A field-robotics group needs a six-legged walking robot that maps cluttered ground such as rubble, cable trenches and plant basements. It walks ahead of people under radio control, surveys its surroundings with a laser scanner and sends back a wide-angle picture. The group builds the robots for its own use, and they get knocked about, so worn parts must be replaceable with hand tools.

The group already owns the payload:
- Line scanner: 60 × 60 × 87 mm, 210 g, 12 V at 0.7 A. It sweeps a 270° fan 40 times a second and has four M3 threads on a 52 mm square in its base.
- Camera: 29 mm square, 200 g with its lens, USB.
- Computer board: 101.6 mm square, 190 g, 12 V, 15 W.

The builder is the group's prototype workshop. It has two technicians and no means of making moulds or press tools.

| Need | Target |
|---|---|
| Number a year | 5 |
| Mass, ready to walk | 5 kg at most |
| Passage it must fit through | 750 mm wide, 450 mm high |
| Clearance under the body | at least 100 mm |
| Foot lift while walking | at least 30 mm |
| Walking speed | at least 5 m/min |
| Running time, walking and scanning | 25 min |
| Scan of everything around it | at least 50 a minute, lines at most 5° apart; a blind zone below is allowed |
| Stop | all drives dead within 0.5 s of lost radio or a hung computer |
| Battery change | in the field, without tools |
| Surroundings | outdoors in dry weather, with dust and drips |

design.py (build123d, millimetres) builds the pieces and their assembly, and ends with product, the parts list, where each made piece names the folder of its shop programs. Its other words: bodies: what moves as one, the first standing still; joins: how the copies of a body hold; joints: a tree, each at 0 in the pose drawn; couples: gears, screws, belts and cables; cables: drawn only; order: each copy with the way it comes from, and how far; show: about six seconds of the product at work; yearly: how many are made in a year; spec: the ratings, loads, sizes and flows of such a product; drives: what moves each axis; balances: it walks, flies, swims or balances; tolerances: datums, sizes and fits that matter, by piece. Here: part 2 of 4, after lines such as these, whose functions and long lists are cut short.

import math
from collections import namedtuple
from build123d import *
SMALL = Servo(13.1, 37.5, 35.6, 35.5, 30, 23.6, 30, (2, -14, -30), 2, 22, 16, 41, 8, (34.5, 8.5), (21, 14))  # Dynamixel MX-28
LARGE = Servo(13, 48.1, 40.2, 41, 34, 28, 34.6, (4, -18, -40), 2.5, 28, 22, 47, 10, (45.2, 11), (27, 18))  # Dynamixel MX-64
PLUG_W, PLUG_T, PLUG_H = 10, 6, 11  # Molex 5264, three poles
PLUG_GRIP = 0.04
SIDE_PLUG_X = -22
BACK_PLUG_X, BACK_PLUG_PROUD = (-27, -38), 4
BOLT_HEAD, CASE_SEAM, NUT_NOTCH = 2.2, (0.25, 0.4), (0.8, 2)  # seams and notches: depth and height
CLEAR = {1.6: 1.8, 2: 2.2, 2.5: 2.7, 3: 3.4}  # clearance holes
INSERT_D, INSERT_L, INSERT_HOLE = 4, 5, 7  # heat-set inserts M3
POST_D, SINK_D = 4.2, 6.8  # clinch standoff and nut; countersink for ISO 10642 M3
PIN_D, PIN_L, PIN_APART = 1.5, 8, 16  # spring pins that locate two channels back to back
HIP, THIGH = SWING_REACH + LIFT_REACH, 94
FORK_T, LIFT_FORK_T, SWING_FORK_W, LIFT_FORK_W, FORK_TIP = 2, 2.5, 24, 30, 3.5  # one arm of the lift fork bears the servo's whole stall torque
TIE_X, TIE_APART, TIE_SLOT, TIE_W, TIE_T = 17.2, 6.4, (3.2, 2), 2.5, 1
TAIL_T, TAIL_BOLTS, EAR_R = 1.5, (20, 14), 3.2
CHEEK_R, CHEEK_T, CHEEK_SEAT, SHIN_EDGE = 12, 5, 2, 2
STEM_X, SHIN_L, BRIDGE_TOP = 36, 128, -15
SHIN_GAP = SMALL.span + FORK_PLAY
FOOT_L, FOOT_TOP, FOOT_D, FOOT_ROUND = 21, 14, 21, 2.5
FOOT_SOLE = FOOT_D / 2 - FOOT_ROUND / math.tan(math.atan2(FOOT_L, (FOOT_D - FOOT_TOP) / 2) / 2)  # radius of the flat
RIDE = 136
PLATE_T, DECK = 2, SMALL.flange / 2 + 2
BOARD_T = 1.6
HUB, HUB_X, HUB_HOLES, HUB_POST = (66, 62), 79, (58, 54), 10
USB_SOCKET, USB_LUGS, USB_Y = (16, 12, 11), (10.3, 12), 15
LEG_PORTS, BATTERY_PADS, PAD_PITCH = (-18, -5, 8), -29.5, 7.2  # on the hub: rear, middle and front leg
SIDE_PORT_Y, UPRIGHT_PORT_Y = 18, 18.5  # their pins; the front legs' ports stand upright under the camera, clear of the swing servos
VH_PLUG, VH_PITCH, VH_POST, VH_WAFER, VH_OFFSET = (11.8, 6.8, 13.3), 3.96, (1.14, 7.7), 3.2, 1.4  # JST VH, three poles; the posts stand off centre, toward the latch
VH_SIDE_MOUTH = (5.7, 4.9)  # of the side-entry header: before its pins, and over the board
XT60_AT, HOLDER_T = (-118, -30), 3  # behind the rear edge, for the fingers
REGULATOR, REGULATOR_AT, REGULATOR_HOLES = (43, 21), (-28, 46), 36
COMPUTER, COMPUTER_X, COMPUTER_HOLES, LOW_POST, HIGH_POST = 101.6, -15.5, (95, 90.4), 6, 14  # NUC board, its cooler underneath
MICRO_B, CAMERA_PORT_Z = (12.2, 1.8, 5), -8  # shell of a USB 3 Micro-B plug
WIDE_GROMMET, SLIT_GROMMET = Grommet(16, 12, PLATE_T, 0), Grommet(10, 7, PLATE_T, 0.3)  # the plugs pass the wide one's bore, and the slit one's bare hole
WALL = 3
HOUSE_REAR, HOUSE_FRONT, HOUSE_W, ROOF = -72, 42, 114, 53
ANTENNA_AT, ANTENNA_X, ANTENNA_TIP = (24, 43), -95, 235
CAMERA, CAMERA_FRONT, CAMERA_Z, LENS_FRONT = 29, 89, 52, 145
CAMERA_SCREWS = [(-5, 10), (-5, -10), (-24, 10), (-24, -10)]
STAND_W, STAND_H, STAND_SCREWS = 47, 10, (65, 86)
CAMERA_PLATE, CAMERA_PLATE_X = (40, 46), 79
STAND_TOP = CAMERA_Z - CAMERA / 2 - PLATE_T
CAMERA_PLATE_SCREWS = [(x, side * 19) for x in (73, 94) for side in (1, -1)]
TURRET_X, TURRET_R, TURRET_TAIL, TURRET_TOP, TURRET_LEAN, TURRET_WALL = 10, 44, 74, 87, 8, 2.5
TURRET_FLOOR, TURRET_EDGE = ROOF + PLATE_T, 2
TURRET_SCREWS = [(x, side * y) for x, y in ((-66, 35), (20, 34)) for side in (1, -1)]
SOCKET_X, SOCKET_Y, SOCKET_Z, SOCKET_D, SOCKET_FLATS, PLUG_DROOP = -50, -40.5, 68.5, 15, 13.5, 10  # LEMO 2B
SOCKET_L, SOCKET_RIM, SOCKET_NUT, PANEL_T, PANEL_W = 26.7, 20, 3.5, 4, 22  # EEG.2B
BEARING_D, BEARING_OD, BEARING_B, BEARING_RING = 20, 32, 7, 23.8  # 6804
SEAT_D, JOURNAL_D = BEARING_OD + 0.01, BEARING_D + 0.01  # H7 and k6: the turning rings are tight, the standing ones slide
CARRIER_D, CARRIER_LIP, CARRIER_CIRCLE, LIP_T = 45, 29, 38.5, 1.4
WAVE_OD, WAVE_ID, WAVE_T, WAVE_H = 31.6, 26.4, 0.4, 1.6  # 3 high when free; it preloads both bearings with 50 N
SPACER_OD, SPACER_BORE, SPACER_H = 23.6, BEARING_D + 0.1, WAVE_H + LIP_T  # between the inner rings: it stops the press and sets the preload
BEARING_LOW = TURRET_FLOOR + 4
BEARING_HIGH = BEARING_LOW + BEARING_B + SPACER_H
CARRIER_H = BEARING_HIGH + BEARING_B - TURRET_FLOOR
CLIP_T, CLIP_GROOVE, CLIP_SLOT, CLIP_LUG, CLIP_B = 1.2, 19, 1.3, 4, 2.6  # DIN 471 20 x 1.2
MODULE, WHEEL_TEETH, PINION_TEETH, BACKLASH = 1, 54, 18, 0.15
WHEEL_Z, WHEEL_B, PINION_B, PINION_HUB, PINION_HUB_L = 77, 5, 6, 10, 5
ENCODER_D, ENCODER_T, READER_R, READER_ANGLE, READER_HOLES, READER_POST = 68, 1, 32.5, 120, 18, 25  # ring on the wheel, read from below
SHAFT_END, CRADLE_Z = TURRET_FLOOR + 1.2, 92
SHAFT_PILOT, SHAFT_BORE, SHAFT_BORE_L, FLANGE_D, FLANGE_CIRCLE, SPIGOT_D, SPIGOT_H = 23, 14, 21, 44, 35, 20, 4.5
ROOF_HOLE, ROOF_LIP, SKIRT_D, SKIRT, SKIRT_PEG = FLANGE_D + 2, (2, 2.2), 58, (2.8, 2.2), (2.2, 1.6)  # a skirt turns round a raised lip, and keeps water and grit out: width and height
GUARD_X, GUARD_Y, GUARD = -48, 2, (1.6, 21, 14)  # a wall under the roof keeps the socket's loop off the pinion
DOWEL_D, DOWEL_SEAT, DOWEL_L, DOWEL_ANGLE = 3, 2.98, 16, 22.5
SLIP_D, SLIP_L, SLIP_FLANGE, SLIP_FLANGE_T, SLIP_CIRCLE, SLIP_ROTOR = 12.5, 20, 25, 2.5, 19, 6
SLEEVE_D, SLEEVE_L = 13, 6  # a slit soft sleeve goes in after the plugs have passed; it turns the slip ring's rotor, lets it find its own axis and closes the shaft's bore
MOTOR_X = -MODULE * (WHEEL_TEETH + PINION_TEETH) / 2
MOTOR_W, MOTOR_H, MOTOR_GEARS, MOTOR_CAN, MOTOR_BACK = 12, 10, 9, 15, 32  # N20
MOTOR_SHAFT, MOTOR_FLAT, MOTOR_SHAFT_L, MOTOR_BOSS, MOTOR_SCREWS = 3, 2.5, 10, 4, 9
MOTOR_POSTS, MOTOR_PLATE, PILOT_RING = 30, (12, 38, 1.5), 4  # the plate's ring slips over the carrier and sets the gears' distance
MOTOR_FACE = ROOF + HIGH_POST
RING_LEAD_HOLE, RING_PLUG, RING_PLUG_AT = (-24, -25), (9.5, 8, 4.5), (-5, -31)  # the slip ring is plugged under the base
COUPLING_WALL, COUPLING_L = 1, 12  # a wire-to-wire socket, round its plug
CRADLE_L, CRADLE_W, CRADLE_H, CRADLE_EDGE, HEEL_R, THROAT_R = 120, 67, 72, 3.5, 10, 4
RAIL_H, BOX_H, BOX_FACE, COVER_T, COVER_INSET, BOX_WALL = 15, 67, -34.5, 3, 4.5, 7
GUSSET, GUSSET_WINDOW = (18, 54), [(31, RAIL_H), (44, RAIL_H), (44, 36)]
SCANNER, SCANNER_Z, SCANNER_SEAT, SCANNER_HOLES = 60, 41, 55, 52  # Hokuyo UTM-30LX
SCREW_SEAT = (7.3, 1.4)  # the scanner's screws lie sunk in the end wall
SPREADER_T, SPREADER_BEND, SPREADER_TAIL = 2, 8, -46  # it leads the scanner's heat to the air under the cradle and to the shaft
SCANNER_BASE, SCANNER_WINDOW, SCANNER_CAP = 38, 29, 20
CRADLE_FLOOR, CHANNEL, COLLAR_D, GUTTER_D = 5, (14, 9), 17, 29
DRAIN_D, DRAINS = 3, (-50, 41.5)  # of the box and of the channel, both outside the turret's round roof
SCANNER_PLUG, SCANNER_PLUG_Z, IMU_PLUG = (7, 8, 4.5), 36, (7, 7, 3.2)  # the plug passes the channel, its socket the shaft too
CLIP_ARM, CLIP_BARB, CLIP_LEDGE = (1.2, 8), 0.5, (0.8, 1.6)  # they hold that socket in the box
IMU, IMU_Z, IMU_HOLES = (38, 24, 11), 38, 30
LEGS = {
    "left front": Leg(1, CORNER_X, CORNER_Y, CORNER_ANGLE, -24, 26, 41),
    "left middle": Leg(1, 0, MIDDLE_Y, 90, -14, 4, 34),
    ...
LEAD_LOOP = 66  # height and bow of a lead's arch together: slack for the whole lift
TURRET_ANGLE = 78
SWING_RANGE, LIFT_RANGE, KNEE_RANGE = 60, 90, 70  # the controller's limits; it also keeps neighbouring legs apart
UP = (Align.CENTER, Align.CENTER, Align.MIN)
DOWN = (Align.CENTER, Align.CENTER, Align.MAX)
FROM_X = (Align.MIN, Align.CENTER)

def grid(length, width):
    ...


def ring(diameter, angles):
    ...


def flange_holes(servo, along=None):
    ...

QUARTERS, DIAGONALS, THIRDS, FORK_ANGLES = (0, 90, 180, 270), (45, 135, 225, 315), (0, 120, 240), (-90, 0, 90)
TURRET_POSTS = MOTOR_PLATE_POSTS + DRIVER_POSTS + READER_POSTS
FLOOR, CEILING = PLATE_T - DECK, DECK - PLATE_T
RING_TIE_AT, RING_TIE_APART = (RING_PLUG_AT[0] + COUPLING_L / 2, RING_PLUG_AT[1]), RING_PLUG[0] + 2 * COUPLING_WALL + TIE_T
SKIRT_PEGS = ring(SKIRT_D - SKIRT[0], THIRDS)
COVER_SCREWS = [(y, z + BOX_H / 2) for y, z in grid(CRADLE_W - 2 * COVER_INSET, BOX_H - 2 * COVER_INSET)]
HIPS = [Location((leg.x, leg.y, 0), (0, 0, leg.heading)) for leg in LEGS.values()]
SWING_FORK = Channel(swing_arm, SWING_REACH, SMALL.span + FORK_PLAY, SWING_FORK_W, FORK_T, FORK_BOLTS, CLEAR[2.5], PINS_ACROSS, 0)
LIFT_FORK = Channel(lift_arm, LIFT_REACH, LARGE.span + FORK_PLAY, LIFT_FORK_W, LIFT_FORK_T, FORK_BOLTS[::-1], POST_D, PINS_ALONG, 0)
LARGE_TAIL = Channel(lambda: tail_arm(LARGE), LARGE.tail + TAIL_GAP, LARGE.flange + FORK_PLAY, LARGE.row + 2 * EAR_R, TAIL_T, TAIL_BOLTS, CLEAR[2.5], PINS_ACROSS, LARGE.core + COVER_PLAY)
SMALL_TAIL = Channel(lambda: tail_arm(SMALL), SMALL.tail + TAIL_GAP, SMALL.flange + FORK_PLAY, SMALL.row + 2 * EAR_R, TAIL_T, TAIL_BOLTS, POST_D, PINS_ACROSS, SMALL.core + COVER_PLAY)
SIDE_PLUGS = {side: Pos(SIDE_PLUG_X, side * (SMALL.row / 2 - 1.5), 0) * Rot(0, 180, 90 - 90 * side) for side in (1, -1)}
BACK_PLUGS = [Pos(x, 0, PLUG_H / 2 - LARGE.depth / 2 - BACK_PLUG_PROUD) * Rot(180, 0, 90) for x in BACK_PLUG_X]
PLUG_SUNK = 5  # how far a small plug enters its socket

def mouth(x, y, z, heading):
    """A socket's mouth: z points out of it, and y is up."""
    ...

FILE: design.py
def make_antenna():
    """It screws on along z; the whip stands along +x."""
    knee, tip = HOUSE_REAR - ANTENNA_X - 3, ANTENNA_TIP - ANTENNA_AT[1]
    with BuildPart() as antenna:
        with BuildSketch(Plane.XY.offset(knee)):
            with BuildLine():
                Polyline((tip - 90, 5.3), (-4, 5.3), (-5.5, 3.8), (-5.5, 0), (tip, 0))
                RadiusArc((tip, 0), (tip - 2.5, 2.5), -2.5)
                Polyline((tip - 2.5, 2.5), (tip - 14, 2.5), (tip - 16, 2.1), (tip - 38, 2.1))
                Spline((tip - 38, 2.1), (tip - 62, 4), (tip - 90, 5.3), tangents=[(-1, 0), (-1, 0)])
            make_face()
        revolve(axis=Axis((0, 0, knee), (1, 0, 0)))
        Cylinder(4.5, knee, align=UP)
        Cylinder(3.175, 5.5, align=UP, mode=Mode.SUBTRACT)
    return antenna.part


# Camera
STAND_SIDES = [Plane((x, side * STAND_W / 2, STAND_TOP - STAND_H / 2), z_dir=(0, side, 0)).location for x in STAND_SCREWS for side in (1, -1)]


def make_camera_stand():
    """A block between the upper plate's flanges."""
    with BuildPart() as stand:
        with BuildSketch(Plane.XY.offset(STAND_TOP)):
            with Locations((CAMERA_PLATE_X, 0)):
                RectangleRounded(CAMERA_PLATE[0], STAND_W, 1)
            with Locations(*[(CAMERA_FRONT + x, y) for x, y in CAMERA_SCREWS]):
                Circle(3.5, mode=Mode.SUBTRACT)  # for the heads of the camera's screws
        extrude(amount=-STAND_H)
        with Locations(*STAND_SIDES, *[Pos(x, y, STAND_TOP) for x, y in CAMERA_PLATE_SCREWS]):
            Hole(INSERT_D / 2, INSERT_HOLE)
    return stand.part


def make_camera_plate():
    with BuildPart() as plate:
        with BuildSketch() as flat:
            with Locations((CAMERA_PLATE_X, 0)):
                RectangleRounded(*CAMERA_PLATE, 3)
            with Locations((CAMERA_FRONT + 1, 0)):
                RectangleRounded(20, 28, 3, align=FROM_X, mode=Mode.SUBTRACT)  # clears the lens
            with Locations(*CAMERA_PLATE_SCREWS, *[(CAMERA_FRONT + x, y) for x, y in CAMERA_SCREWS]):
                Circle(CLEAR[3] / 2, mode=Mode.SUBTRACT)
        extrude(amount=PLATE_T)
    return plate.part


C_MOUNT, C_BOSS = 25.4, 11  # 1 inch x 32
CAMERA_MOUTH = mouth(-CAMERA - 1, 0, CAMERA_PORT_Z, 180)


def make_camera():
    """The front of the case is at x = 0."""
    with BuildPart() as camera:
        Box(CAMERA + 1, CAMERA, CAMERA, align=(Align.MAX, Align.CENTER, Align.CENTER))
        chamfer(camera.edges().filter_by(Axis.X), 1)
        with Locations((-9, CAMERA / 2, 0), (-9, -CAMERA / 2, 0)):
            Box(14, 0.6, 24, mode=Mode.SUBTRACT)  # recesses of the type plates
        with Locations(Plane.YZ):
            Cylinder(14, C_BOSS, align=UP)
        with Locations(Plane.YZ.offset(C_BOSS)):
            Hole(C_MOUNT / 2, 6)
        with Locations(*[(x, y, -CAMERA / 2) for x, y in CAMERA_SCREWS]):
            Cylinder(1.5, 5, align=UP, mode=Mode.SUBTRACT)
        with Locations(CAMERA_MOUTH):
            Box(*MICRO_B, align=DOWN, mode=Mode.SUBTRACT)
    return camera.part


LENS_L, LENS_RING, GLASS_R, GLASS_SEAT = LENS_FRONT - CAMERA_FRONT - C_BOSS, 3, 15.5, 6


def turned(*half):
    """A body of revolution about z."""
    with BuildPart(mode=Mode.PRIVATE) as body:
        with BuildSketch(Plane.XZ):
            Polygon(*half, align=None)
        revolve(axis=Axis.Z)
    return body.part


def make_lens_mount():
    return turned((10, -4), (C_MOUNT / 2, -4), (C_MOUNT / 2, 0), (15.5, 0), (15.5, LENS_RING), (10, LENS_RING))


def make_lens_barrel():
    front = LENS_L
    with BuildPart() as barrel:
        add(turned((0, -5), (11, -5), (11, -4), (10, -4), (10, LENS_RING), (15, LENS_RING), (15, 6), (16, 6), (16, 13), (15, 13), (15, 15), (16, 15), (16, 25), (20, 27), (20, 31), (26, front - 11), (27.5, front - 10),
                   (27.5, front - 6), (27, front - 5.5), (27.5, front - 5), (27.5, front - 1), (26.5, front), (22, front), (21.5, front - 3), (GLASS_R + 1, front - 4.5),
                   (GLASS_R, front - 3.5), (GLASS_R, front - GLASS_SEAT - 1), (GLASS_R + 1, front - GLASS_SEAT - 1), (GLASS_R + 1, front - GLASS_SEAT - 2), (0, front - GLASS_SEAT - 2)))
        with Locations(Plane.XZ.reverse().offset(15).shift_origin((0, 15, 10))):
            Cylinder(1.8, 5, align=UP)  # iris lock
    return barrel.part


def make_lens_glass():
    with BuildPart() as glass:
        with BuildSketch(Plane.XZ):
            with BuildLine():
                Polyline((0, GLASS_SEAT - 1), (0, -2), (GLASS_R + 1, -2), (GLASS_R + 1, -1), (GLASS_R, -1), (GLASS_R, 0))
                TangentArc((0, GLASS_SEAT - 1), (GLASS_R, 0), tangent=(1, 0))
            make_face()
        revolve(axis=Axis.Z)
    return glass.part


# Turret
def turret_outline(inset=0):
    with BuildSketch(mode=Mode.PRIVATE) as outline:
        Circle(TURRET_R - inset)
        Rectangle(TURRET_TAIL - inset, 2 * (TURRET_R - inset), align=(Align.MAX, Align.CENTER))
        fillet(outline.vertices().group_by(Axis.X)[0], 7 - inset)
    return outline.sketch


def turret_body(inset, height):
    with BuildPart(mode=Mode.PRIVATE) as body:
        extrude(turret_outline(inset), height, taper=TURRET_LEAN)
    return body.part


def make_turret_housing():
    high = TURRET_TOP - TURRET_FLOOR
    panel = Plane((SOCKET_X, SOCKET_Y, SOCKET_Z - TURRET_FLOOR), x_dir=(1, 0, 0), z_dir=(0, -1, 0))
    with BuildPart() as housing:
        add(turret_body(0, high))
        fillet(housing.edges().group_by(Axis.Z)[-1], TURRET_EDGE)
        add(turret_body(TURRET_WALL, high - WALL), mode=Mode.SUBTRACT)
        with BuildPart(mode=Mode.PRIVATE) as bosses:
            with BuildSketch():
                for screw in TURRET_SCREWS:
                    SlotCenterPoint(Vector(screw) * 1.3, screw, 8)  # a boss that runs into the wall
                with Locations((SOCKET_X + PANEL_W / 2 + 2, SOCKET_Y)):
                    Rectangle(2 * PANEL_W, 2 * PANEL_T, align=(Align.MAX, Align.CENTER))  # pad for the socket
            extrude(amount=high - 1)
            add(turret_body(1, high - 1), mode=Mode.INTERSECT)
        add(bosses.part)
        with Locations((GUARD_X, GUARD_Y, high - WALL)):
            Box(*GUARD, align=DOWN)
        with Locations(*TURRET_SCREWS):
            Cylinder(INSERT_D / 2, INSERT_HOLE, align=UP, mode=Mode.SUBTRACT)
        with Locations((0, 0, high)):
            Cylinder(ROOF_HOLE / 2 + ROOF_LIP[0], ROOF_LIP[1], align=UP)
            Hole(ROOF_HOLE / 2, WALL)
        with Locations(panel):
            Box(PANEL_W, high, 5, align=UP, mode=Mode.SUBTRACT)  # an upright seat in the leaning wall
        with BuildSketch(panel):  # two flats keep the socket from turning
            Circle(SOCKET_D / 2 + 0.15)
            Rectangle(2 * SOCKET_D, SOCKET_FLATS + 0.3, mode=Mode.INTERSECT)
        extrude(amount=-PANEL_T, mode=Mode.SUBTRACT)
    return housing.part


def make_turret_base():
    with BuildPart() as base:
        with BuildSketch():
            add(turret_outline())
            Circle(SLIP_D / 2 + 0.25, mode=Mode.SUBTRACT)
            with Locations(*ring(SLIP_CIRCLE, THIRDS)):
                Circle(1, mode=Mode.SUBTRACT)  # M2
            with Locations(*TURRET_SCREWS, *ring(CARRIER_CIRCLE, DIAGONALS)):
                Circle(CLEAR[3] / 2, mode=Mode.SUBTRACT)
            with Locations(*TURRET_POSTS):
                Circle(POST_D / 2, mode=Mode.SUBTRACT)
            with Locations((MOTOR_X, 0)):
                RectangleRounded(MOTOR_H + 8, MOTOR_W + 6, 3, mode=Mode.SUBTRACT)  # the motor and its lead pass
            with Locations(RING_LEAD_HOLE):
                Circle(WIDE_GROMMET.hole / 2, mode=Mode.SUBTRACT)
            with Locations(RING_TIE_AT):
                with GridLocations(0, RING_TIE_APART, 1, 2):
                    RectangleRounded(*TIE_SLOT, 0.3, mode=Mode.SUBTRACT)
        extrude(amount=PLATE_T)
    return base.part


CARRIER_THREAD, EDGE = 7, 0.5


def carrier_profile():
    seat, lip, outer = SEAT_D / 2, CARRIER_LIP / 2, CARRIER_D / 2
    low, high = BEARING_HIGH - LIP_T - TURRET_FLOOR, BEARING_HIGH - TURRET_FLOOR
    return [(seat + EDGE, 0), (outer - EDGE, 0), (outer, EDGE), (outer, CARRIER_H - EDGE), (outer - EDGE, CARRIER_H), (seat + EDGE, CARRIER_H),
            (seat, CARRIER_H - EDGE), (seat, high), (lip, high), (lip, low), (seat, low), (seat, EDGE)]


def make_bearing_carrier():
    with BuildPart() as carrier:
        add(turned(*carrier_profile()))
        with Locations(*ring(CARRIER_CIRCLE, DIAGONALS)):
            Cylinder(1.5, CARRIER_THREAD, align=UP, mode=Mode.SUBTRACT)  # M3
            Cylinder(1.25, CARRIER_THREAD + 2, align=UP, mode=Mode.SUBTRACT)
    return carrier.part


SPACER_EDGE = 0.3


def make_bearing_spacer():
    with BuildPart() as spacer:
        Cylinder(SPACER_OD / 2, SPACER_H, align=UP)
        Hole(SPACER_BORE / 2)
        chamfer(spacer.edges().filter_by(GeomType.CIRCLE).group_by(SortBy.RADIUS)[0], SPACER_EDGE)
    return spacer.part


GROOVE_Z = BEARING_LOW - CLIP_SLOT - SHAFT_END
SHOULDER_Z, FLANGE_Z, FLANGE_TOP = BEARING_HIGH + BEARING_B - SHAFT_END, WHEEL_Z + WHEEL_B + ENCODER_T - SHAFT_END, CRADLE_Z - SPREADER_T - SHAFT_END
SHAFT_L, WIRE_BORE = FLANGE_TOP + SPIGOT_H, SLEEVE_D - 0.2
DOWEL_AT = ring(FLANGE_CIRCLE, [DOWEL_ANGLE])[0]


def make_turret_shaft():
    journal, pilot, flange, spigot = JOURNAL_D / 2, SHAFT_PILOT / 2, FLANGE_D / 2, SPIGOT_D / 2
    with BuildPart() as shaft:
        add(turned((SHAFT_BORE / 2, 0), (journal - EDGE, 0), (journal, EDGE), (journal, GROOVE_Z), (CLIP_GROOVE / 2, GROOVE_Z), (CLIP_GROOVE / 2, GROOVE_Z + CLIP_SLOT),
                   (journal, GROOVE_Z + CLIP_SLOT), (journal, SHOULDER_Z), (pilot - 0.3, SHOULDER_Z), (pilot, SHOULDER_Z + 0.3), (pilot, FLANGE_Z), (flange - EDGE, FLANGE_Z), (flange, FLANGE_Z + EDGE),
                   (flange, FLANGE_TOP - EDGE), (flange - EDGE, FLANGE_TOP), (spigot, FLANGE_TOP), (spigot, SHAFT_L - EDGE), (spigot - EDGE, SHAFT_L),
                   (WIRE_BORE / 2 + EDGE, SHAFT_L), (WIRE_BORE / 2, SHAFT_L - EDGE), (WIRE_BORE / 2, SHAFT_BORE_L), (SHAFT_BORE / 2, SHAFT_BORE_L)))
        with Locations((0, 0, FLANGE_TOP)):
            with Locations(*ring(FLANGE_CIRCLE, QUARTERS + DIAGONALS)):
                Hole(1.5, FLANGE_TOP - FLANGE_Z)  # M3
            with Locations(DOWEL_AT):
                Hole(DOWEL_SEAT / 2, FLANGE_TOP - FLANGE_Z)
    return shaft.part


def gear_outline(teeth):
    """Involute teeth of 20 degrees; one tooth points along +x."""
    pitch = MODULE * teeth / 2
    base, tip, root = pitch * math.cos(math.radians(20)), pitch + MODULE, pitch - 1.25 * MODULE
    involute = lambda r: math.tan(math.acos(base / r)) - math.acos(base / r)
    half = lambda r: (math.pi * MODULE / 2 - BACKLASH) / (2 * pitch) + involute(pitch) - involute(max(r, base))
    point = lambda r, angle: (r * math.cos(angle), r * math.sin(angle))
    start, step = max(root, base), 2 * math.pi / teeth
    with BuildSketch(mode=Mode.PRIVATE) as gear:
        with BuildLine():
            for middle in (k * step for k in range(teeth)):
                for side in (1, -1):
                    ThreePointArc(*[point(r, middle + side * half(r)) for r in (start, pitch, tip)])
                    if root < base:
                        Line(point(root, middle + side * half(root)), point(base, middle + side * half(base)))
                ThreePointArc(*[point(tip, middle + k * half(tip)) for k in (-1, 0, 1)])
                ThreePointArc(*[point(root, middle + a) for a in (half(root), step / 2, step - half(root))])
        make_face()
    return gear.sketch


WHEEL_BORE, PINION_BORE, PINION_MOUTH = SHAFT_PILOT + 0.1, MOTOR_SHAFT + 0.02, MOTOR_SHAFT + 0.8
PINION_Z = WHEEL_Z + WHEEL_B - 0.5 - PINION_B - MOTOR_FACE  # the teeth end under the encoder's ring
PINION_STOP, PINION_VENT = MOTOR_SHAFT_L - PINION_Z, 2.5  # the motor's shaft bottoms in the bore


def make_turret_wheel():
    with BuildPart() as wheel:
        extrude(gear_outline(WHEEL_TEETH), WHEEL_B)
        with Locations(Plane.XY.reverse()):
            Hole(WHEEL_BORE / 2)
            with Locations(*ring(FLANGE_CIRCLE, QUARTERS)):
                CounterSinkHole(CLEAR[3] / 2, SINK_D / 2, counter_sink_angle=90)
        chamfer(wheel.faces().sort_by(Axis.Z)[-1].inner_wires().sort_by(SortBy.LENGTH)[-1].edges(), EDGE)
        with Locations(DOWEL_AT):
            Hole(DOWEL_D / 2 + 0.05)
    return wheel.part


def make_pinion():
    with BuildPart() as pinion:
        extrude(gear_outline(PINION_TEETH), PINION_B)
        Cylinder(PINION_HUB / 2, PINION_HUB_L, align=DOWN)
        with Locations(Plane.XY.reverse().offset(PINION_HUB_L)):
            CounterSinkHole(PINION_BORE / 2, PINION_MOUTH / 2, PINION_HUB_L + PINION_STOP, 90)
            Hole(PINION_VENT / 2)
        with Locations(Plane.XZ.reverse().shift_origin((0, 0, -PINION_HUB_L / 2))):
            Cylinder(1.5, PINION_HUB, align=UP, mode=Mode.SUBTRACT)  # M3, for the set screw
    return pinion.part


def make_encoder_ring():
    with BuildPart() as disc:
        Cylinder(ENCODER_D / 2, ENCODER_T, align=UP)
        Hole(WHEEL_BORE / 2)
        with Locations(*ring(FLANGE_CIRCLE, QUARTERS), DOWEL_AT):
            Hole(CLEAR[3] / 2)
    return disc.part


READER_H = WHEEL_Z + WHEEL_B - 0.5 - ROOF - READER_POST  # 0.5 under the ring


def make_encoder_head():
    with BuildPart() as head:
        with BuildSketch():
            SlotCenterToCenter(READER_HOLES, 7.4, rotation=90)
            with GridLocations(0, READER_HOLES, 1, 2):
                Circle(1.6, mode=Mode.SUBTRACT)
        extrude(amount=BOARD_T)
        Box(5, 8, READER_H, align=UP)  # sensor
    return head.part


def make_motor_plate():
    with BuildPart() as plate:
        with BuildSketch() as flat:
            RectangleRounded(*MOTOR_PLATE[:2], 3)
            Rectangle(-MOTOR_X, MOTOR_POSTS - 8, align=FROM_X)
            with Locations((-MOTOR_X, 0)):
                Circle(CARRIER_D / 2 + PILOT_RING)
                Circle(CARRIER_D / 2 + 0.1, mode=Mode.SUBTRACT)
            fillet([v for v in flat.vertices() if abs(abs(v.Y) - MOTOR_POSTS / 2 + 4) < 0.01], 1)
            Circle(MOTOR_BOSS / 2 + 0.1, mode=Mode.SUBTRACT)
            with GridLocations(0, MOTOR_SCREWS, 1, 2):
                Circle(CLEAR[1.6] / 2, mode=Mode.SUBTRACT)
            with GridLocations(0, MOTOR_POSTS, 1, 2):
                Circle(CLEAR[3] / 2, mode=Mode.SUBTRACT)
        extrude(amount=MOTOR_PLATE[2])
    return plate.part


def make_gear_motor():
    end = -MOTOR_GEARS - MOTOR_CAN
    with BuildPart() as motor:
        Box(MOTOR_W, MOTOR_H, 1.5, align=DOWN)
        with Locations((0, 0, 1 - MOTOR_GEARS)):
            Box(MOTOR_W, MOTOR_H, 1, align=DOWN)
        with Locations((MOTOR_W / 2 - 1.1, 1.1 - MOTOR_H / 2, -0.5), (1.1 - MOTOR_W / 2, MOTOR_H / 2 - 1.1, -0.5)):
            Cylinder(1, MOTOR_GEARS - 1, align=DOWN)  # posts between the plates
        with Locations((-1.8, -1.8, 0.8 - MOTOR_GEARS)):
            Cylinder(2.9, 3.2, align=UP)  # a middle gear
        Cylinder(MOTOR_BOSS / 2, 0.8, align=UP)
        Cylinder(MOTOR_SHAFT / 2 + 0.03, 4, mode=Mode.SUBTRACT)
        with GridLocations(MOTOR_SCREWS, 0, 2, 1):
            Cylinder(0.8, 4, mode=Mode.SUBTRACT)
        with BuildSketch(Plane.XY.offset(-MOTOR_GEARS)):
            Circle(MOTOR_W / 2)
            Rectangle(MOTOR_W + 1, MOTOR_H, mode=Mode.INTERSECT)
        extrude(amount=-MOTOR_CAN)
        with Locations((0, 0, end)):
            Cylinder(2.5, 1, align=DOWN)  # rear bearing
            with Locations((-4, 0), (4, 0)):
                Box(0.4, 1.8, 3, align=DOWN)  # terminals
        with Locations((0, 0, end - 2)):
            Box(MOTOR_W, MOTOR_H, 1, align=DOWN)  # encoder board
            Cylinder(0.5, 4, align=DOWN)
        with Locations((0, 0, -MOTOR_BACK)):
            Cylinder(3.8, 3, align=UP)  # encoder magnet
    return motor.part


def make_gear_motor_shaft():
    with BuildPart() as shaft:
        with Locations((0, 0, -4.5)):
            Cylinder(MOTOR_SHAFT / 2, MOTOR_SHAFT_L + 4.5, align=UP)
        with Locations((0, MOTOR_FLAT - MOTOR_SHAFT / 2, 1)):
            Box(MOTOR_SHAFT, MOTOR_SHAFT, MOTOR_SHAFT_L, align=(Align.CENTER, Align.MIN, Align.MIN), mode=Mode.SUBTRACT)
        with BuildSketch(Plane.XY.offset(-4.5)):
            Circle(3.3)
            with PolarLocations(3.5, 22):
                Rectangle(0.9, 0.5)  # teeth of the last gear
        extrude(amount=2.8)
    return shaft.part


def make_bearing_inner_ring():
    return turned((BEARING_D / 2, 0), (BEARING_RING / 2, 0), (BEARING_RING / 2, BEARING_B), (BEARING_D / 2, BEARING_B))


def make_bearing_outer_ring():
    seal, lip, outer = BEARING_RING / 2 + 0.05, 14.1, BEARING_OD / 2
    return turned((seal, 0.3), (lip, 0.3), (lip, 0), (outer, 0), (outer, BEARING_B), (lip, BEARING_B), (lip, BEARING_B - 0.3), (seal, BEARING_B - 0.3))


def make_circlip():
    inner, across = CLIP_GROOVE / 2, 3.8
    with BuildPart() as clip:
        with BuildSketch() as flat:
            with Locations((0, 0.2 * CLIP_B)):
                Circle(inner + 0.8 * CLIP_B)
            with Locations((-across, -0.6 * inner), (across, -0.6 * inner)):
                Rectangle(CLIP_LUG, inner + CLIP_LUG, align=(Align.CENTER, Align.MAX))
            Circle(inner + CLIP_LUG, mode=Mode.INTERSECT)
            Circle(inner, mode=Mode.SUBTRACT)
            Rectangle(2 * across - CLIP_LUG, inner + 2 * CLIP_LUG, align=(Align.CENTER, Align.MAX), mode=Mode.SUBTRACT)
            fillet(flat.vertices(), 0.15 * CLIP_B)
            with Locations(*ring(2 * inner + CLIP_LUG, (251, 289))):
                Circle(1, mode=Mode.SUBTRACT)  # for the pliers
        extrude(amount=CLIP_T)
    return clip.part


def make_slip_ring():
    """The flange lies under z = 0."""
    with BuildPart() as stator:
        Cylinder(SLIP_D / 2, SLIP_L, align=UP)
        Cylinder(SLIP_FLANGE / 2, SLIP_FLANGE_T, align=DOWN)
        with Locations(*ring(SLIP_CIRCLE, THIRDS)):
            Hole(CLEAR[2] / 2)
        with Locations((0, 0, SLIP_L)):
            Hole(SLIP_ROTOR / 2 + 0.03, SLIP_L - 2)
    return stator.part


def make_slip_ring_rotor():
    return turned((0, 2.1), (SLIP_ROTOR / 2, 2.1), (SLIP_ROTOR / 2, SLIP_L + 11), (0, SLIP_L + 11))


def make_rotor_sleeve():
    with BuildPart() as sleeve:
        Cylinder(SLEEVE_D / 2, SLEEVE_L, align=UP)
        Hole(SLIP_ROTOR / 2 - 0.1)
        Box(SLEEVE_D, 0.2, SLEEVE_L, align=(Align.MIN, Align.CENTER, Align.MIN), mode=Mode.SUBTRACT)  # slit
    return sleeve.part


PLUG_NOSE, PLUG_ELBOW, PLUG_ARM, ELBOW_W = 6, 27, 25, 13


def make_turret_socket():
    """It comes through the panel from behind; the panel's face is z = 0."""
    back, thread = SOCKET_NUT - SOCKET_L, SOCKET_D / 2
    with BuildPart() as socket:
        add(turned((0, back), (7, back), (7, -PANEL_T - 2), (SOCKET_RIM / 2, -PANEL_T - 2), (SOCKET_RIM / 2, -PANEL_T), (thread, -PANEL_T), (thread, SOCKET_NUT), (PLUG_NOSE, SOCKET_NUT), (PLUG_NOSE, -8), (0, -8)))
        with Locations((0, 0, -PANEL_T)):
            with GridLocations(0, SOCKET_FLATS + 2, 1, 2):
                Box(SOCKET_D, 2, PANEL_T + SOCKET_NUT, align=UP, mode=Mode.SUBTRACT)
    return socket.part


def make_turret_socket_nut():
    with BuildPart() as nut:
        Cylinder(SOCKET_RIM / 2, SOCKET_NUT, align=UP)
        chamfer(nut.edges().group_by(Axis.Z)[-1], 1)
        Hole(SOCKET_D / 2)
        with Locations((0, 0, SOCKET_NUT)):
            with PolarLocations(SOCKET_RIM / 2, 4):
                Box(3, 2.5, 2, align=DOWN, mode=Mode.SUBTRACT)  # slots for the spanner
    return nut.part


def make_turret_plug():
    """Angled push-pull plug; the cable leaves along -x."""
    grip = [(r, z + dz) for z in (7.5, 9.7, 11.9, 14.1, 16.3, 18.5) for r, dz in ((7.5, 0), (6.8, 0.4), (7.5, 0.8))]
    with BuildPart() as plug:
        with Locations((0, 0, PLUG_ELBOW)):
            Box(ELBOW_W, ELBOW_W, ELBOW_W - 1)
        chamfer(plug.edges().filter_by(Axis.Z), 3)
        add(turned((0, -8), (PLUG_NOSE + PLUG_GRIP / 2, -8), (PLUG_NOSE + PLUG_GRIP / 2, SOCKET_NUT), (7, SOCKET_NUT), (7, 6), (7.5, 6.5), *grip, (7.5, 20.5), (6.2, 21.5),
                   (6.2, PLUG_ELBOW + 6.4), (5.4, PLUG_ELBOW + 7.2), (0, PLUG_ELBOW + 7.2)))  # nose, sleeve and the elbow's cap
        with Locations(Plane((0, 0, PLUG_ELBOW), z_dir=(-1, 0, 0))):
            Cylinder(5.8, PLUG_ARM - 7, align=UP)
        with BuildSketch(Plane((7 - PLUG_ARM, 0, PLUG_ELBOW), z_dir=(-1, 0, 0))):
            RegularPolygon(5.5, 6, major_radius=False)  # collet nut
        extrude(amount=7)
    return plug.part


BOOT_L = 12


def make_plug_boot():
    return turned((0, 0), (5, 0), (3.6, BOOT_L), (0, BOOT_L))


# Cradle. Its origin is the middle of its underside; the scanner's axis is x.
END_WALL, BOX_BACK, BOX_SIDE = SCANNER_SEAT + SPREADER_T, BOX_FACE - BOX_WALL, CRADLE_W / 2 - WALL
HEAD_SOCKET = (SCANNER_PLUG[0] + 2 * COUPLING_WALL, SCANNER_PLUG[2] + 2 * COUPLING_WALL)
SCANNER_SCREWS = [(y, SCANNER_Z + z) for y, z in grid(SCANNER_HOLES, SCANNER_HOLES)]

def make_cradle():
    end, box, trough = CRADLE_L / 2, COVER_T - CRADLE_L / 2, SCANNER + 0.8
    with BuildPart() as cradle:
        with BuildSketch(Plane.XZ.offset(-CRADLE_W / 2)) as side:
            Polygon((box, 0), (end, 0), (end, CRADLE_H), (GUSSET[1], CRADLE_H), (GUSSET[0], RAIL_H), (BOX_FACE, RAIL_H), (BOX_FACE, BOX_H / 2), (box, BOX_H / 2), align=None)
            fillet(side.vertices().group_by(Axis.Y)[0].sort_by(Axis.X)[-1], HEEL_R)
            fillet(side.vertices().sort_by_distance((BOX_FACE, RAIL_H))[0], THROAT_R)
            Polygon(*GUSSET_WINDOW, align=None, mode=Mode.SUBTRACT)
            fillet(side.face().inner_wires()[0].vertices(), 1.2)
        extrude(amount=CRADLE_W)
        with BuildSketch(Plane.YZ.offset(box)):
            RectangleRounded(CRADLE_W, CRADLE_H, CRADLE_EDGE, align=(Align.CENTER, Align.MIN))
        extrude(amount=CRADLE_L, mode=Mode.INTERSECT)
        with Locations((END_WALL, 0, SCANNER_Z - trough / 2)):
            Box(END_WALL - BOX_FACE, trough, CRADLE_H, align=(Align.MAX, Align.CENTER, Align.MIN), mode=Mode.SUBTRACT)
        with BuildSketch(Plane.XZ):  # the spreader's way through the heel
            nose = SPREADER_BEND + 1
            with Locations((SCANNER_SEAT - 0.3 - nose, 0)):
                Rectangle(2 * nose, HEEL_R / 2, align=(Align.MIN, Align.MIN))
                Rectangle(nose + 0.3 + SPREADER_T, RAIL_H, align=(Align.MIN, Align.MIN))
                RectangleRounded(2 * nose, 2 * RAIL_H, nose - 0.1, align=(Align.CENTER, Align.MIN), mode=Mode.SUBTRACT)
        extrude(amount=trough / 2, both=True, mode=Mode.SUBTRACT)
        with BuildSketch(Plane.YZ.offset(box)):  # the box of the inertial unit
            RectangleRounded(CRADLE_W, BOX_H, CRADLE_EDGE, align=(Align.CENTER, Align.MIN))
        extrude(amount=BOX_FACE - box)
        with BuildSketch(Plane.YZ.offset(box)):
            add(box_room(0))
        extrude(amount=BOX_BACK - box, mode=Mode.SUBTRACT)
        with BuildSketch(Plane.XY.offset(SCANNER_PLUG_Z - (COUPLING_L + CLIP_ARM[1]) / 2)):  # a springy arm and two ledges hold the head's socket
            x, y = BOX_BACK - HEAD_SOCKET[0] - 0.1, BOX_SIDE - HEAD_SOCKET[1] - 0.1
            Polygon((BOX_BACK, y), (x + 0.4, y), (x - CLIP_BARB, y + CLIP_BARB + 0.4), (x - 3, y), (x - 3, y - CLIP_ARM[0]), (BOX_BACK, y - CLIP_ARM[0]), align=None)
        extrude(amount=CLIP_ARM[1])
        with Locations((BOX_BACK, BOX_SIDE, SCANNER_PLUG_Z + 0.2), (BOX_BACK, BOX_SIDE, SCANNER_PLUG_Z - COUPLING_L - CLIP_LEDGE[1])):
            Box(HEAD_SOCKET[0], *CLIP_LEDGE, align=(Align.MAX, Align.MAX, Align.MIN))
        with Locations(Plane.YZ.offset(box)):
            with Locations(*COVER_SCREWS):
                Cylinder(INSERT_D / 2, INSERT_HOLE, align=UP, mode=Mode.SUBTRACT)
        with Locations(Plane.YZ.offset(BOX_BACK)):
            with Locations((IMU_HOLES / 2, IMU_Z), (-IMU_HOLES / 2, IMU_Z)):
                Cylinder(INSERT_D / 2, INSERT_L + 0.5, align=UP, mode=Mode.SUBTRACT)
        with Locations(Plane.YZ.offset(end)):
            with Locations(*SCANNER_SCREWS):
                CounterBoreHole(CLEAR[3] / 2, SCREW_SEAT[0] / 2, SCREW_SEAT[1], end - END_WALL)
        with BuildSketch(Plane.XY.offset(CRADLE_FLOOR)):  # channel for the leads; a collar keeps water from the shaft, and a gutter round it drains the screws' seats
            with Locations((BOX_BACK, 0)):
                Rectangle(DRAINS[1] + DRAIN_D - BOX_BACK, CHANNEL[0], align=FROM_X)
            Circle(GUTTER_D / 2)
            Circle(COLLAR_D / 2, mode=Mode.SUBTRACT)
        extrude(amount=CHANNEL[1], mode=Mode.SUBTRACT)
        with Locations(*[(x, 0, CRADLE_FLOOR) for x in DRAINS]):
            Hole(DRAIN_D / 2, CRADLE_FLOOR)
        with Locations((0, 0, RAIL_H)):
            with Locations(*ring(FLANGE_CIRCLE, DIAGONALS)):
                CounterBoreHole(CLEAR[3] / 2, 3.8, RAIL_H - CRADLE_FLOOR)
        with Locations(Plane.XY.reverse()):
            CounterSinkHole(SPIGOT_D / 2 + 0.15, SPIGOT_D / 2 + 0.75, SPIGOT_H - SPREADER_T + 0.5, 90)
        Cylinder(SLEEVE_D / 2, RAIL_H, align=UP, mode=Mode.SUBTRACT)
        with Locations(DOWEL_AT):
            Cylinder(DOWEL_D / 2 + 0.15, CRADLE_FLOOR - 1.2, align=UP, mode=Mode.SUBTRACT)
    return cradle.part


SPREADER_KNEE = SCANNER_SEAT - SPREADER_BEND  # where its bend begins


def spreader_foot():
    """The leg that lies between the shaft's flange and the cradle."""
    with BuildSketch(mode=Mode.PRIVATE) as foot:
        with Locations((SPREADER_TAIL, 0)):
            Rectangle(SPREADER_KNEE - SPREADER_TAIL, SCANNER, align=FROM_X)
        fillet(foot.vertices().group_by(Axis.X)[0], 6)
        Circle(SPIGOT_D / 2 + 0.2, mode=Mode.SUBTRACT)
        with Locations(*ring(FLANGE_CIRCLE, DIAGONALS), DOWEL_AT):
            Circle(CLEAR[3] / 2, mode=Mode.SUBTRACT)
        with Locations(*SKIRT_PEGS):
            Circle(SKIRT_PEG[0] / 2 + 0.2, mode=Mode.SUBTRACT)
        with Locations((DRAINS[1], 0)):
            Circle(DRAIN_D / 2 + 0.2, mode=Mode.SUBTRACT)
    return foot.sketch


def spreader_back():
    """The leg behind the scanner's base, from the end of the bend on along x."""
    with BuildSketch(mode=Mode.PRIVATE) as back:
        Rectangle(SCANNER_Z + SCANNER / 2 - SPREADER_BEND, SCANNER, align=FROM_X)
        fillet(back.vertices().group_by(Axis.X)[-1], 3)
        with Locations(*[(z - SPREADER_BEND, y) for y, z in SCANNER_SCREWS]):
            Circle(CLEAR[3] / 2, mode=Mode.SUBTRACT)
    return back.sketch


def make_heat_spreader():
    """An L of sheet, in the cradle's frame; the scanner's base lies on it with heat-sink paste."""
    foot, back, outer = spreader_foot(), spreader_back(), SPREADER_BEND + SPREADER_T
    with BuildPart() as spreader:
        extrude(foot, -SPREADER_T)
        with BuildSketch(Plane.XZ):
            with Locations((SPREADER_KNEE, SPREADER_BEND)):
                Circle(outer)
                Circle(SPREADER_BEND, mode=Mode.SUBTRACT)
                Rectangle(outer, outer, align=(Align.MIN, Align.MAX), mode=Mode.INTERSECT)
        extrude(amount=SCANNER / 2, both=True)
        with BuildSketch(Plane((SCANNER_SEAT, 0, SPREADER_BEND), x_dir=(0, 0, 1), z_dir=(1, 0, 0))):
            add(back)
        extrude(amount=SPREADER_T)
    return spreader.part


def make_turret_skirt():
    """It hangs under z = 0; three pegs centre it on the spreader."""
    with BuildPart() as skirt:
        Cylinder(SKIRT_D / 2, SKIRT[1], align=DOWN)
        Hole(SKIRT_D / 2 - SKIRT[0])
        with Locations(*SKIRT_PEGS):
            Cylinder(SKIRT_PEG[0] / 2, SKIRT_PEG[1], align=UP)
        chamfer(skirt.edges().group_by(Axis.Z)[-1], 0.3)
    return skirt.part


def box_room(play):
    with BuildSketch(mode=Mode.PRIVATE) as room:
        with Locations((0, CRADLE_FLOOR + play)):
            Rectangle(CRADLE_W - 2 * (WALL + play), BOX_H - WALL - CRADLE_FLOOR - 2 * play, align=(Align.CENTER, Align.MIN))
        with Locations(*[(y + math.copysign(COVER_INSET, y), z + math.copysign(COVER_INSET, z - BOX_H / 2)) for y, z in COVER_SCREWS]):
            RectangleRounded(4 * COVER_INSET + 2 * play, 4 * COVER_INSET + 2 * play, 2.5, mode=Mode.SUBTRACT)  # screw bosses
    return room.sketch


def make_cradle_cover():
    """Its outer face is z = 0, and y is up on the cradle."""
    with BuildPart() as cover:
        with BuildSketch():
            RectangleRounded(CRADLE_W, BOX_H, CRADLE_EDGE, align=(Align.CENTER, Align.MIN))
        extrude(amount=COVER_T)
        chamfer(cover.edges().group_by(Axis.Z)[0], 0.8)
        with BuildSketch(Plane.XY.offset(COVER_T)):  # lip
            add(box_room(0.3))
            with Locations((0, (BOX_H - WALL + CRADLE_FLOOR) / 2)):
                RectangleRounded(44, 44, 4, mode=Mode.SUBTRACT)
        extrude(amount=1.6)
        with Locations(*[Plane((y, z, 0), z_dir=(0, 0, -1)) for y, z in COVER_SCREWS]):
            CounterSinkHole(CLEAR[3] / 2, SINK_D / 2, COVER_T, 90)
    return cover.part


def make_scanner_base():
    """It stands on z = 0, as on a bench."""
    with BuildPart() as base:
        with BuildSketch():
            RectangleRounded(SCANNER, SCANNER, 3)
        extrude(amount=SCANNER_BASE)
        chamfer(base.edges().group_by(Axis.Z)[-1], 2)
        with BuildSketch(Plane.XY.offset(19)):  # seam of the case
            Rectangle(SCANNER + 2, SCANNER + 2)
            RectangleRounded(SCANNER - 0.8, SCANNER - 0.8, 2.6, mode=Mode.SUBTRACT)
        extrude(amount=0.6, mode=Mode.SUBTRACT)
        with Locations((0, 0, 28)):
            with PolarLocations(SCANNER / 2, 3, angular_range=270):
                Box(0.6, 26, 13, mode=Mode.SUBTRACT)  # recesses of the type plates
        with Locations(*grid(SCANNER_HOLES, SCANNER_HOLES)):
            Cylinder(1.5, 6, align=UP, mode=Mode.SUBTRACT)
        with BuildSketch(Plane.XY.offset(SCANNER_BASE)):  # sunk case screws
            with Locations(*grid(48, 48)):
                Circle(2.8)
                Circle(2.2, mode=Mode.SUBTRACT)
                RegularPolygon(1, 6, major_radius=False)
        extrude(amount=-1.5, mode=Mode.SUBTRACT)
    return base.part


def make_scanner_window():
    with BuildPart() as window:
        Cone(26.5, 24, SCANNER_WINDOW, align=UP)
    return window.part


def make_scanner_cap():
    with BuildPart() as cap:
        Cylinder(27, SCANNER_CAP, align=UP)
        fillet(cap.edges().filter_by(GeomType.CIRCLE), 2.5)
        with BuildSketch(Plane.XY.offset(1)):
            RectangleRounded(57, 28, 2)
            RectangleRounded(10, 57, 2)
        extrude(amount=SCANNER_CAP - 2)
        with Locations((28.5, 0, SCANNER_CAP / 2), (-28.5, 0, SCANNER_CAP / 2)):
            Box(1, 21, 10, mode=Mode.SUBTRACT)  # lamp panels
    return cap.part


IMU_EAR, IMU_MOUTH = 3, Pos(0, -IMU[1] / 2 - 3, IMU[2] / 2) * Rot(90, 0, 0)


def make_inertial_unit():
    with BuildPart() as unit:
        with BuildSketch():
            RectangleRounded(*IMU[:2], 3)
            with GridLocations(IMU_HOLES, 0, 2, 1):
                Circle(1.6, mode=Mode.SUBTRACT)
        extrude(amount=IMU_EAR)
        Box(22, IMU[1], IMU[2], align=UP)
        with Locations((0, -IMU[1] / 2, IMU[2] / 2)):
            Box(14, 6, 6)  # socket
        with Locations(IMU_MOUTH):
            Box(IMU_PLUG[0], IMU_PLUG[2], PLUG_SUNK, align=DOWN, mode=Mode.SUBTRACT)
    return unit.part


# Standard parts
HEADS = {"cap": {1.6: (3, 1.6, 1.5), 2: (3.8, 2, 1.5), 2.5: (4.5, 2.5, 2), 3: (5.5, 3, 2.5)}, "button": {2.5: (4.7, 1.4, 1.5), 3: (5.7, 1.65, 2)}, "flanged": {3: (6.9, 1.65, 2)}, "sunk": {3: (6.7, 1.86, 2)}}


def make_screw(kind, d, length, head=None):
    wide, high, key = head or HEADS[kind][d]
    top = 0 if kind == "sunk" else high
    crown = {"cap": [(d / 2, 0), (wide / 2, 0), (wide / 2, high - 0.2), (wide / 2 - 0.2, high)],
             "button": [(d / 2, 0), (wide / 2, 0), (wide / 2, 0.3), (wide * 0.38, high * 0.65), (wide * 0.22, high)],
             "flanged": [(d / 2, 0), (wide / 2, 0), (wide / 2, 0.6), (wide * 0.38, 0.7), (wide * 0.3, high * 0.8), (wide * 0.2, high)],
             "sunk": [(d / 2, -high), (wide / 2, 0)]}[kind]
    with BuildPart() as screw:
        add(turned((0, -length), (d / 2, -length), *crown, (0, top)))
        with BuildSketch(Plane.XY.offset(top)):
            RegularPolygon(key / 2, 6, major_radius=False)
        extrude(amount=-0.55 * high, mode=Mode.SUBTRACT)
    return screw.part


def make_set_screw():
    with BuildPart() as screw:
        Cylinder(1.5, 4, align=DOWN)
        chamfer(screw.edges().group_by(Axis.Z)[0], 0.35)
        with BuildSketch():
            RegularPolygon(0.75, 6, major_radius=False)
        extrude(amount=-1.5, mode=Mode.SUBTRACT)
    return screw.part


def make_nut(d, flats, high):
    with BuildPart() as nut:
        with BuildSketch():
            RegularPolygon(flats / 2, 6, major_radius=False)
            Circle(d / 2, mode=Mode.SUBTRACT)
        extrude(amount=high)
    return nut.part


def make_clinch_nut():
    return turned((1.25, -0.9), (POST_D / 2, -0.9), (POST_D / 2, 0), (3.15, 0), (3.15, 1.5), (1.25, 1.5))


def make_spring_pin():
    with BuildPart() as pin:
        Cylinder(PIN_D / 2, PIN_L)
        chamfer(pin.edges().filter_by(GeomType.CIRCLE), 0.15)
        Hole(PIN_D / 2 - 0.3)
        Box(0.2, PIN_D, PIN_L, align=(Align.CENTER, Align.MAX, Align.CENTER), mode=Mode.SUBTRACT)
    return pin.part


def make_wave_washer():
    wave = (WAVE_H - WAVE_T) / 2
    inner, outer = [Edge.make_spline([(x, y, wave + wave * math.cos(3 * math.atan2(y, x))) for x, y in ring(d, range(0, 360, 10))], periodic=True) for d in (WAVE_ID, WAVE_OD)]
    with BuildPart() as washer:
        extrude(Face.make_surface_from_curves(inner, outer), WAVE_T, dir=(0, 0, 1))
    return washer.part


def make_thumb_screw():
    with BuildPart() as screw:
        add(turned((0, -8), (1.5, -8), (1.5, 0), (3, 0), (3, 5), (6, 5), (6, 7.5), (0, 7.5)))
        with Locations((0, 0, 5)):
            with PolarLocations(6, 30):
                Box(0.6, 0.6, 2.5, rotation=(0, 0, 45), align=UP, mode=Mode.SUBTRACT)  # knurl
    return screw.part


def make_sleeve(d, bore, low, high):
    return turned((bore / 2, low), (d / 2, low), (d / 2, high), (bore / 2, high))


# Where each copy stands, on which body, and the order in which the copies go in
PLACES, BODIES, JOINS = {}, {"chassis": []}, []
FLIP, CHASSIS = Rot(180, 0, 0), Pos(0, 0, RIDE)
TURRET = CHASSIS * Pos(TURRET_X, 0, 0)
ROTOR = TURRET * Rot(0, 0, TURRET_ANGLE)
CRADLE = ROTOR * Pos(0, 0, CRADLE_Z)
ALONG_X, AGAINST_X = Plane.YZ.location, Plane((0, 0, 0), x_dir=(0, -1, 0), z_dir=(-1, 0, 0)).location  # z along +x or -x, y up


def fit(piece, body, *spots):
    """Adds copies of a piece to a body, and gives their names."""
    names = [f"{piece}-{len(places(piece)) + k}" for k in range(1, len(spots) + 1)]
    PLACES.update(zip(names, spots))
    BODIES.setdefault(body, []).extend(names)
    return names


def places(piece):
    return [spot for name, spot in PLACES.items() if name.rpartition("-")[0] == piece]


def join(copies, other, how):
    JOINS.extend([copy, other[0], how] for copy in copies)
    return copies


def at(frame, x=0, y=0, z=0):
    return [round(v, 3) for v in (frame * Pos(x, y, z)).position]


def way(frame, x=0, y=0, z=1):
    return [round(v, 5) for v in ((frame * Pos(x, y, z)).position - frame.position).normalized()]


def above(frame, z, points):
    return [frame * Pos(x, y, z) for x, y in points]


def below(frame, z, points):
    return [frame * Pos(x, y, z) * FLIP for x, y in points]


def both_sides(frame, z, points):
    return above(frame, z, points) + below(frame, -z, points)


def put(copies, direction=(0, 0, 1), travel=40):
    return {"put": copies, "from": list(direction), "travel": travel}


def driven(copies, travel=14):
    """Steps that bring screws, nuts and inserts in, each along its own axis."""
    ways = {}
    for copy in copies:
        ways.setdefault(tuple(way(PLACES[copy])), []).append(copy)
    return [put(same, direction, travel) for direction, same in ways.items()]


def group(name, *steps):
    return {"group": name, "steps": list(steps)}


def lift_angle(lean, height=0):
    """The thigh's slope that holds the foot's lowest point at a height over the ground."""
    a = math.radians(lean)
    drop = (SHIN_L + FOOT_L - FOOT_ROUND) * math.cos(a) - STEM_X * math.sin(a) + FOOT_SOLE * abs(math.sin(a)) + FOOT_ROUND
    return math.degrees(math.asin((drop + height - RIDE) / THIGH))


Frames = namedtuple("Frames", "hip link thigh shin lift knee")


def leg_frames(leg):
    lift = lift_angle(leg.lean)
    hip = CHASSIS * Location((leg.x, leg.y, 0), (0, 0, leg.heading))
    link = hip * Rot(0, 0, leg.swing)
    thigh = link * Pos(HIP, 0, 0) * Rot(0, -lift, 0)
    return Frames(hip, link, thigh, thigh * Pos(THIGH, 0, 0) * Rot(0, lift - leg.lean, 0), lift, leg.lean - lift)


def servo_unit(size, servo, case_body, case_at, output_body, output_at):
    case, output = fit(f"{size} servo", case_body, case_at), fit(f"{size} servo output", output_body, output_at)
    bolts = [(-servo.bolts[0], side * servo.bolts[1]) for side in (1, -1)]
    return case + output + fit(f"{size} servo case bolt", case_body, *above(case_at, servo.depth / 2 - BOLT_HEAD, bolts))


def back_to_back(name, body, frame, c, first, mate, second):
    """Steps that join two channels: the second takes four clinch nuts and two spring pins, the first goes onto the pins and is screwed down."""
    back = frame * Pos(c.reach, 0, 0)
    nuts = join(fit(f"{name} nut", body, *above(back * ALONG_X, mate.thickness, grid(*c.bolts))), second, "press")
    pins = join(fit("Spring pin", body, *above(back * AGAINST_X, (c.thickness - mate.thickness) / 2, c.pins)), second, "press")
    return [put(second), *driven(nuts, 8), *driven(join(pins, first, "press"), 8), put(first, way(back, -1, 0, 0)),
            *driven(fit(f"{name} screw", body, *above(back * AGAINST_X, c.thickness, grid(*c.bolts))))]


def cable(d, finish, *through):
    """Each point is a body, a frame, a place in that frame and the cable's heading there."""
    return {"d": d, "finish": finish, "through": [[body, at(frame, *point), way(frame, *heading)] for body, frame, point, heading in through]}


def loom(d, finish, *through, body="chassis", frame=CHASSIS):
    return cable(d, finish, *[(body, frame, point, heading) for point, heading in through])


JOINTS, DRIVES, LEG_CABLES = [], [], []
SWING_STEPS, SWING_PLUG_STEPS, LEG_STEPS = [], [], []


def add_leg(name, leg):
    f, s = leg_frames(leg), leg.side
    link, thigh, shin = f"{name} hip link", f"{name} thigh", f"{name} shin"
    inward, outward = Rot(0, 0, 180) * Rot(-90 * s, 0, 0), Rot(90 * s, 0, 0)  # a servo's head to the hip or to the foot, horn forward
    swing_at, lift_at, knee_at = f.hip * FLIP, f.thigh * inward, f.thigh * Pos(THIGH, 0, 0) * outward
    lift_horn, knee_horn = f.link * Pos(HIP, 0, 0) * inward, f.shin * outward
    swing = servo_unit("Small", SMALL, "chassis", swing_at, link, f.link * FLIP)
    lift = servo_unit("Large", LARGE, thigh, lift_at, link, lift_horn)
    knee = servo_unit("Small", SMALL, thigh, knee_at, shin, knee_horn)

    SWING_STEPS.append(put(swing, way(f.hip, 1, 0, 0), 60))
    for side in (1, -1):
        SWING_PLUG_STEPS.append(put(join(fit("Servo plug", "chassis", swing_at * SIDE_PLUGS[side]), swing, "press"), way(swing_at, 0, side, 0), 5))
    swing_fork = fit("Swing fork", link, f.link)
    hip_link = group(link, *back_to_back("Fork", link, f.link, SWING_FORK, swing_fork, LIFT_FORK, fit("Lift fork", link, lift_horn)))
    large_tail, small_tail = lift_at * Rot(0, 0, 180), knee_at * Rot(0, 0, 180)
    blade = fit("Shin", shin, f.shin)
    foot = join(fit("Foot", shin, f.shin * Pos(STEM_X, 0, -SHIN_L)), blade, "glue")
    LEG_STEPS.extend([
        group(name,
              *back_to_back("Tail", thigh, large_tail, LARGE_TAIL, fit("Large tail bracket", thigh, large_tail), SMALL_TAIL, fit("Small tail bracket", thigh, small_tail)),  # the pins' ends stop the servos
              put(lift, way(f.thigh, -1, 0, 0)), *driven(fit("Large flange screw", thigh, *both_sides(lift_at, LARGE_TAIL.span / 2 + TAIL_T, flange_holes(LARGE, LARGE.holes[-1:])))),
              put(knee, way(f.thigh, 1, 0, 0)), *driven(fit("Small flange screw", thigh, *both_sides(knee_at, SMALL_TAIL.span / 2 + TAIL_T, flange_holes(SMALL, SMALL.holes[-1:])))),
              put(join(fit("Servo plug", thigh, *[lift_at * spot for spot in BACK_PLUGS]), lift, "press"), way(lift_at, 0, 0, -1), 10),
              put(join(fit("Servo plug", thigh, knee_at * SIDE_PLUGS[s]), knee, "press"), way(f.thigh), 10),
              put(blade, way(f.thigh, 1, 0, 0), 50), put(foot, way(f.shin, 0, 0, -1), 20),
              *driven(fit("Horn screw", shin, *both_sides(knee_horn, SMALL.span / 2, [(0, 0)]))),
              *driven(fit("Shin screw", shin, *both_sides(knee_horn, SHIN_GAP / 2 + CHEEK_SEAT, ring(SMALL.circle, QUARTERS)))),
              hip_link, put([f"@{link}"], way(f.link, -1, 0, 0)),
              *driven(fit("Lift horn screw", link, *both_sides(lift_horn, LIFT_FORK.span / 2 + LIFT_FORK_T, ring(LARGE.circle, FORK_ANGLES))))),
        put([f"@{name}"], way(f.link, 1, 0, 0), 45),
        *driven(fit("Horn screw", link, *both_sides(f.link, SMALL.span / 2, [(0, 0)]))),
        *driven(fit("Swing horn screw", link, *both_sides(f.link, SWING_FORK.span / 2 + FORK_T, ring(SMALL.circle, FORK_ANGLES)))),
        {"put": join(fit("Cable tie", link, f.link * Pos(TIE_X, 0, SWING_FORK.span / 2 + FORK_T)), swing_fork, "tie"), "in_place": "threaded"}])

    for axis, on, moves, frame, heading, now, reach, unit, ratings in (
            ("swing", "chassis", link, f.link, (0, 0, 1), leg.swing, SWING_RANGE, swing, MX28),
            ("lift", link, thigh, f.thigh, (0, -1, 0), f.lift, LIFT_RANGE, lift, MX64),
            ("knee", thigh, shin, f.shin, (0, -1, 0), f.knee, KNEE_RANGE, knee, MX28)):
        JOINTS.append({"name": f"{name} {axis}", "type": "hinge", "on": on, "moves": moves, "at": at(frame), "axis": way(frame, *heading), "range": [round(-reach - now, 1), round(reach - now, 1)]})
        DRIVES.append({"joint": f"{name} {axis}", "by": unit[:2], **ratings})

    free = s if leg.x < 0 else -s  # the side of the swing servo from which the leg's lead rises
    tie, back = SWING_FORK.span / 2 + FORK_T + 2.3, s * (LARGE.depth / 2 + BACK_PLUG_PROUD - 1)
    bow = LEAD_LOOP - leg.arch  # a loop that stands lower bows further out
    LEG_CABLES.extend([
        cable(4, "black rubber", ("chassis", f.hip, (SIDE_PLUG_X, free * 16.5, 3), (-0.1, free, 1)), ("chassis", f.hip, (SIDE_PLUG_X - 2, free * 22, 18), (0, -0.2 * free, 1)),
              ("chassis", f.hip, (-12, free * 5 + leg.swing / 15, 32), (1, -0.7 * free, 0)), (link, f.link, (TIE_X, 0, tie), (1, 0, -0.1)), (link, f.link, (HIP - 22, s * 6, tie + 1), (1, s * bow / 40, (leg.arch - tie) / 30)),
              (thigh, f.thigh, (6, s * bow, leg.arch), (1, 0.2 * s, -0.2)), (thigh, f.thigh, (-BACK_PLUG_X[0], back, PLUG_W / 2), (0.3, s * (0.6 - bow / 32), -1))),
        *[cable(1.3, "black plastic", (thigh, f.thigh, (-BACK_PLUG_X[1] + PLUG_T / 2, back, -core), (1, 0, 0.3)), (thigh, f.thigh, (58, s * 25, 9 - core), (1, 0, 0.6)),
                (thigh, f.thigh, (THIGH + SIDE_PLUG_X + core, s * 16, 15.5), (0, -s, 0)), (thigh, f.thigh, (THIGH + SIDE_PLUG_X + core, s * PLUG_H / 2, 14), (0, -s, 0))) for core in (-1.6, 0, 1.6)]])


MX28 = {"rated": 0.8, "peak": 2.5, "speed": 330}  # at 12 V; rated is an estimate, a third of stall: 0.74 N m at 11.1 V, and the gait asks 0.5 of a knee
MX64 = {"rated": 2, "peak": 6, "speed": 378}
lower_plate = fit("Lower plate", "chassis", CHASSIS * Pos(0, 0, -DECK))
for name, leg in LEGS.items():
    add_leg(name, leg)
PLATE_SCREWS = [tuple((hip * Pos(x, y)).position)[:2] for hip in HIPS for x, y in flange_holes(SMALL)]
HUB_Z, REGULATOR_Z = HUB_POST - DECK, LOW_POST - DECK
USB_AT = CHASSIS * Pos(HUB_X + HUB[0] / 2, USB_Y, HUB_Z + BOARD_T)


def fixed(piece, *spots):
    return fit(piece, "chassis", *spots)


def turning(piece, *spots):
    return fit(piece, "turret", *spots)


def inserts(body, host, *spots):
    return driven(join(fit("Insert", body, *spots), host, "press"), 8)  # knurled, and melted in


def grommet_in(plate, frame, z, point, piece="Plate grommet"):
    return put(join(fixed(piece, *above(frame, z, [point])), plate, "snap"), travel=6)


def posts(piece, plate, z, points, frame=CHASSIS):
    return put(join(fixed(piece, *above(frame, z, points)), plate, "press"), (0, 0, -1), 16)


def plugged(piece, socket, *mouths, body="chassis", travel=7):
    return driven(join(fit(piece, body, *mouths), socket, "press"), travel)


hub = fixed("Hub board", CHASSIS * Pos(HUB_X, 0, HUB_Z))
usb_socket = join(fixed("Hub USB socket", USB_AT), hub, "solder")
HUB_FACE = CHASSIS * Pos(HUB_X, 0, HUB_Z + BOARD_T)
SIDE_MOUTHS = {side: [HUB_FACE * mouth(x, side * (SIDE_PORT_Y + VH_SIDE_MOUTH[0]), VH_SIDE_MOUTH[1], 90 * side) for x in LEG_PORTS[:2]] for side in (1, -1)}
UPRIGHT_MOUTHS = {side: HUB_FACE * Location((LEG_PORTS[2], side * UPRIGHT_PORT_Y, VH_WAFER), (0, 0, 90 + 90 * side)) for side in (1, -1)}
leg_sockets = join(fixed("Side leg socket", *SIDE_MOUTHS[1], *SIDE_MOUTHS[-1]) + fixed("Upright leg socket", *UPRIGHT_MOUTHS.values()), hub, "solder")
BAY, INLET = CHASSIS * Pos(0, 0, FLOOR), CHASSIS * Pos(*XT60_AT, 0)
guide, drawer, inlet = fixed("Battery guide", BAY), fixed("Battery drawer", BAY), fixed("Battery socket", INLET)
REGULATORS = [CHASSIS * Location((REGULATOR_AT[0], side * REGULATOR_AT[1], REGULATOR_Z), (0, 0, 90 + 90 * side)) for side in (1, -1)]
regulators = fixed("Regulator", *REGULATORS)
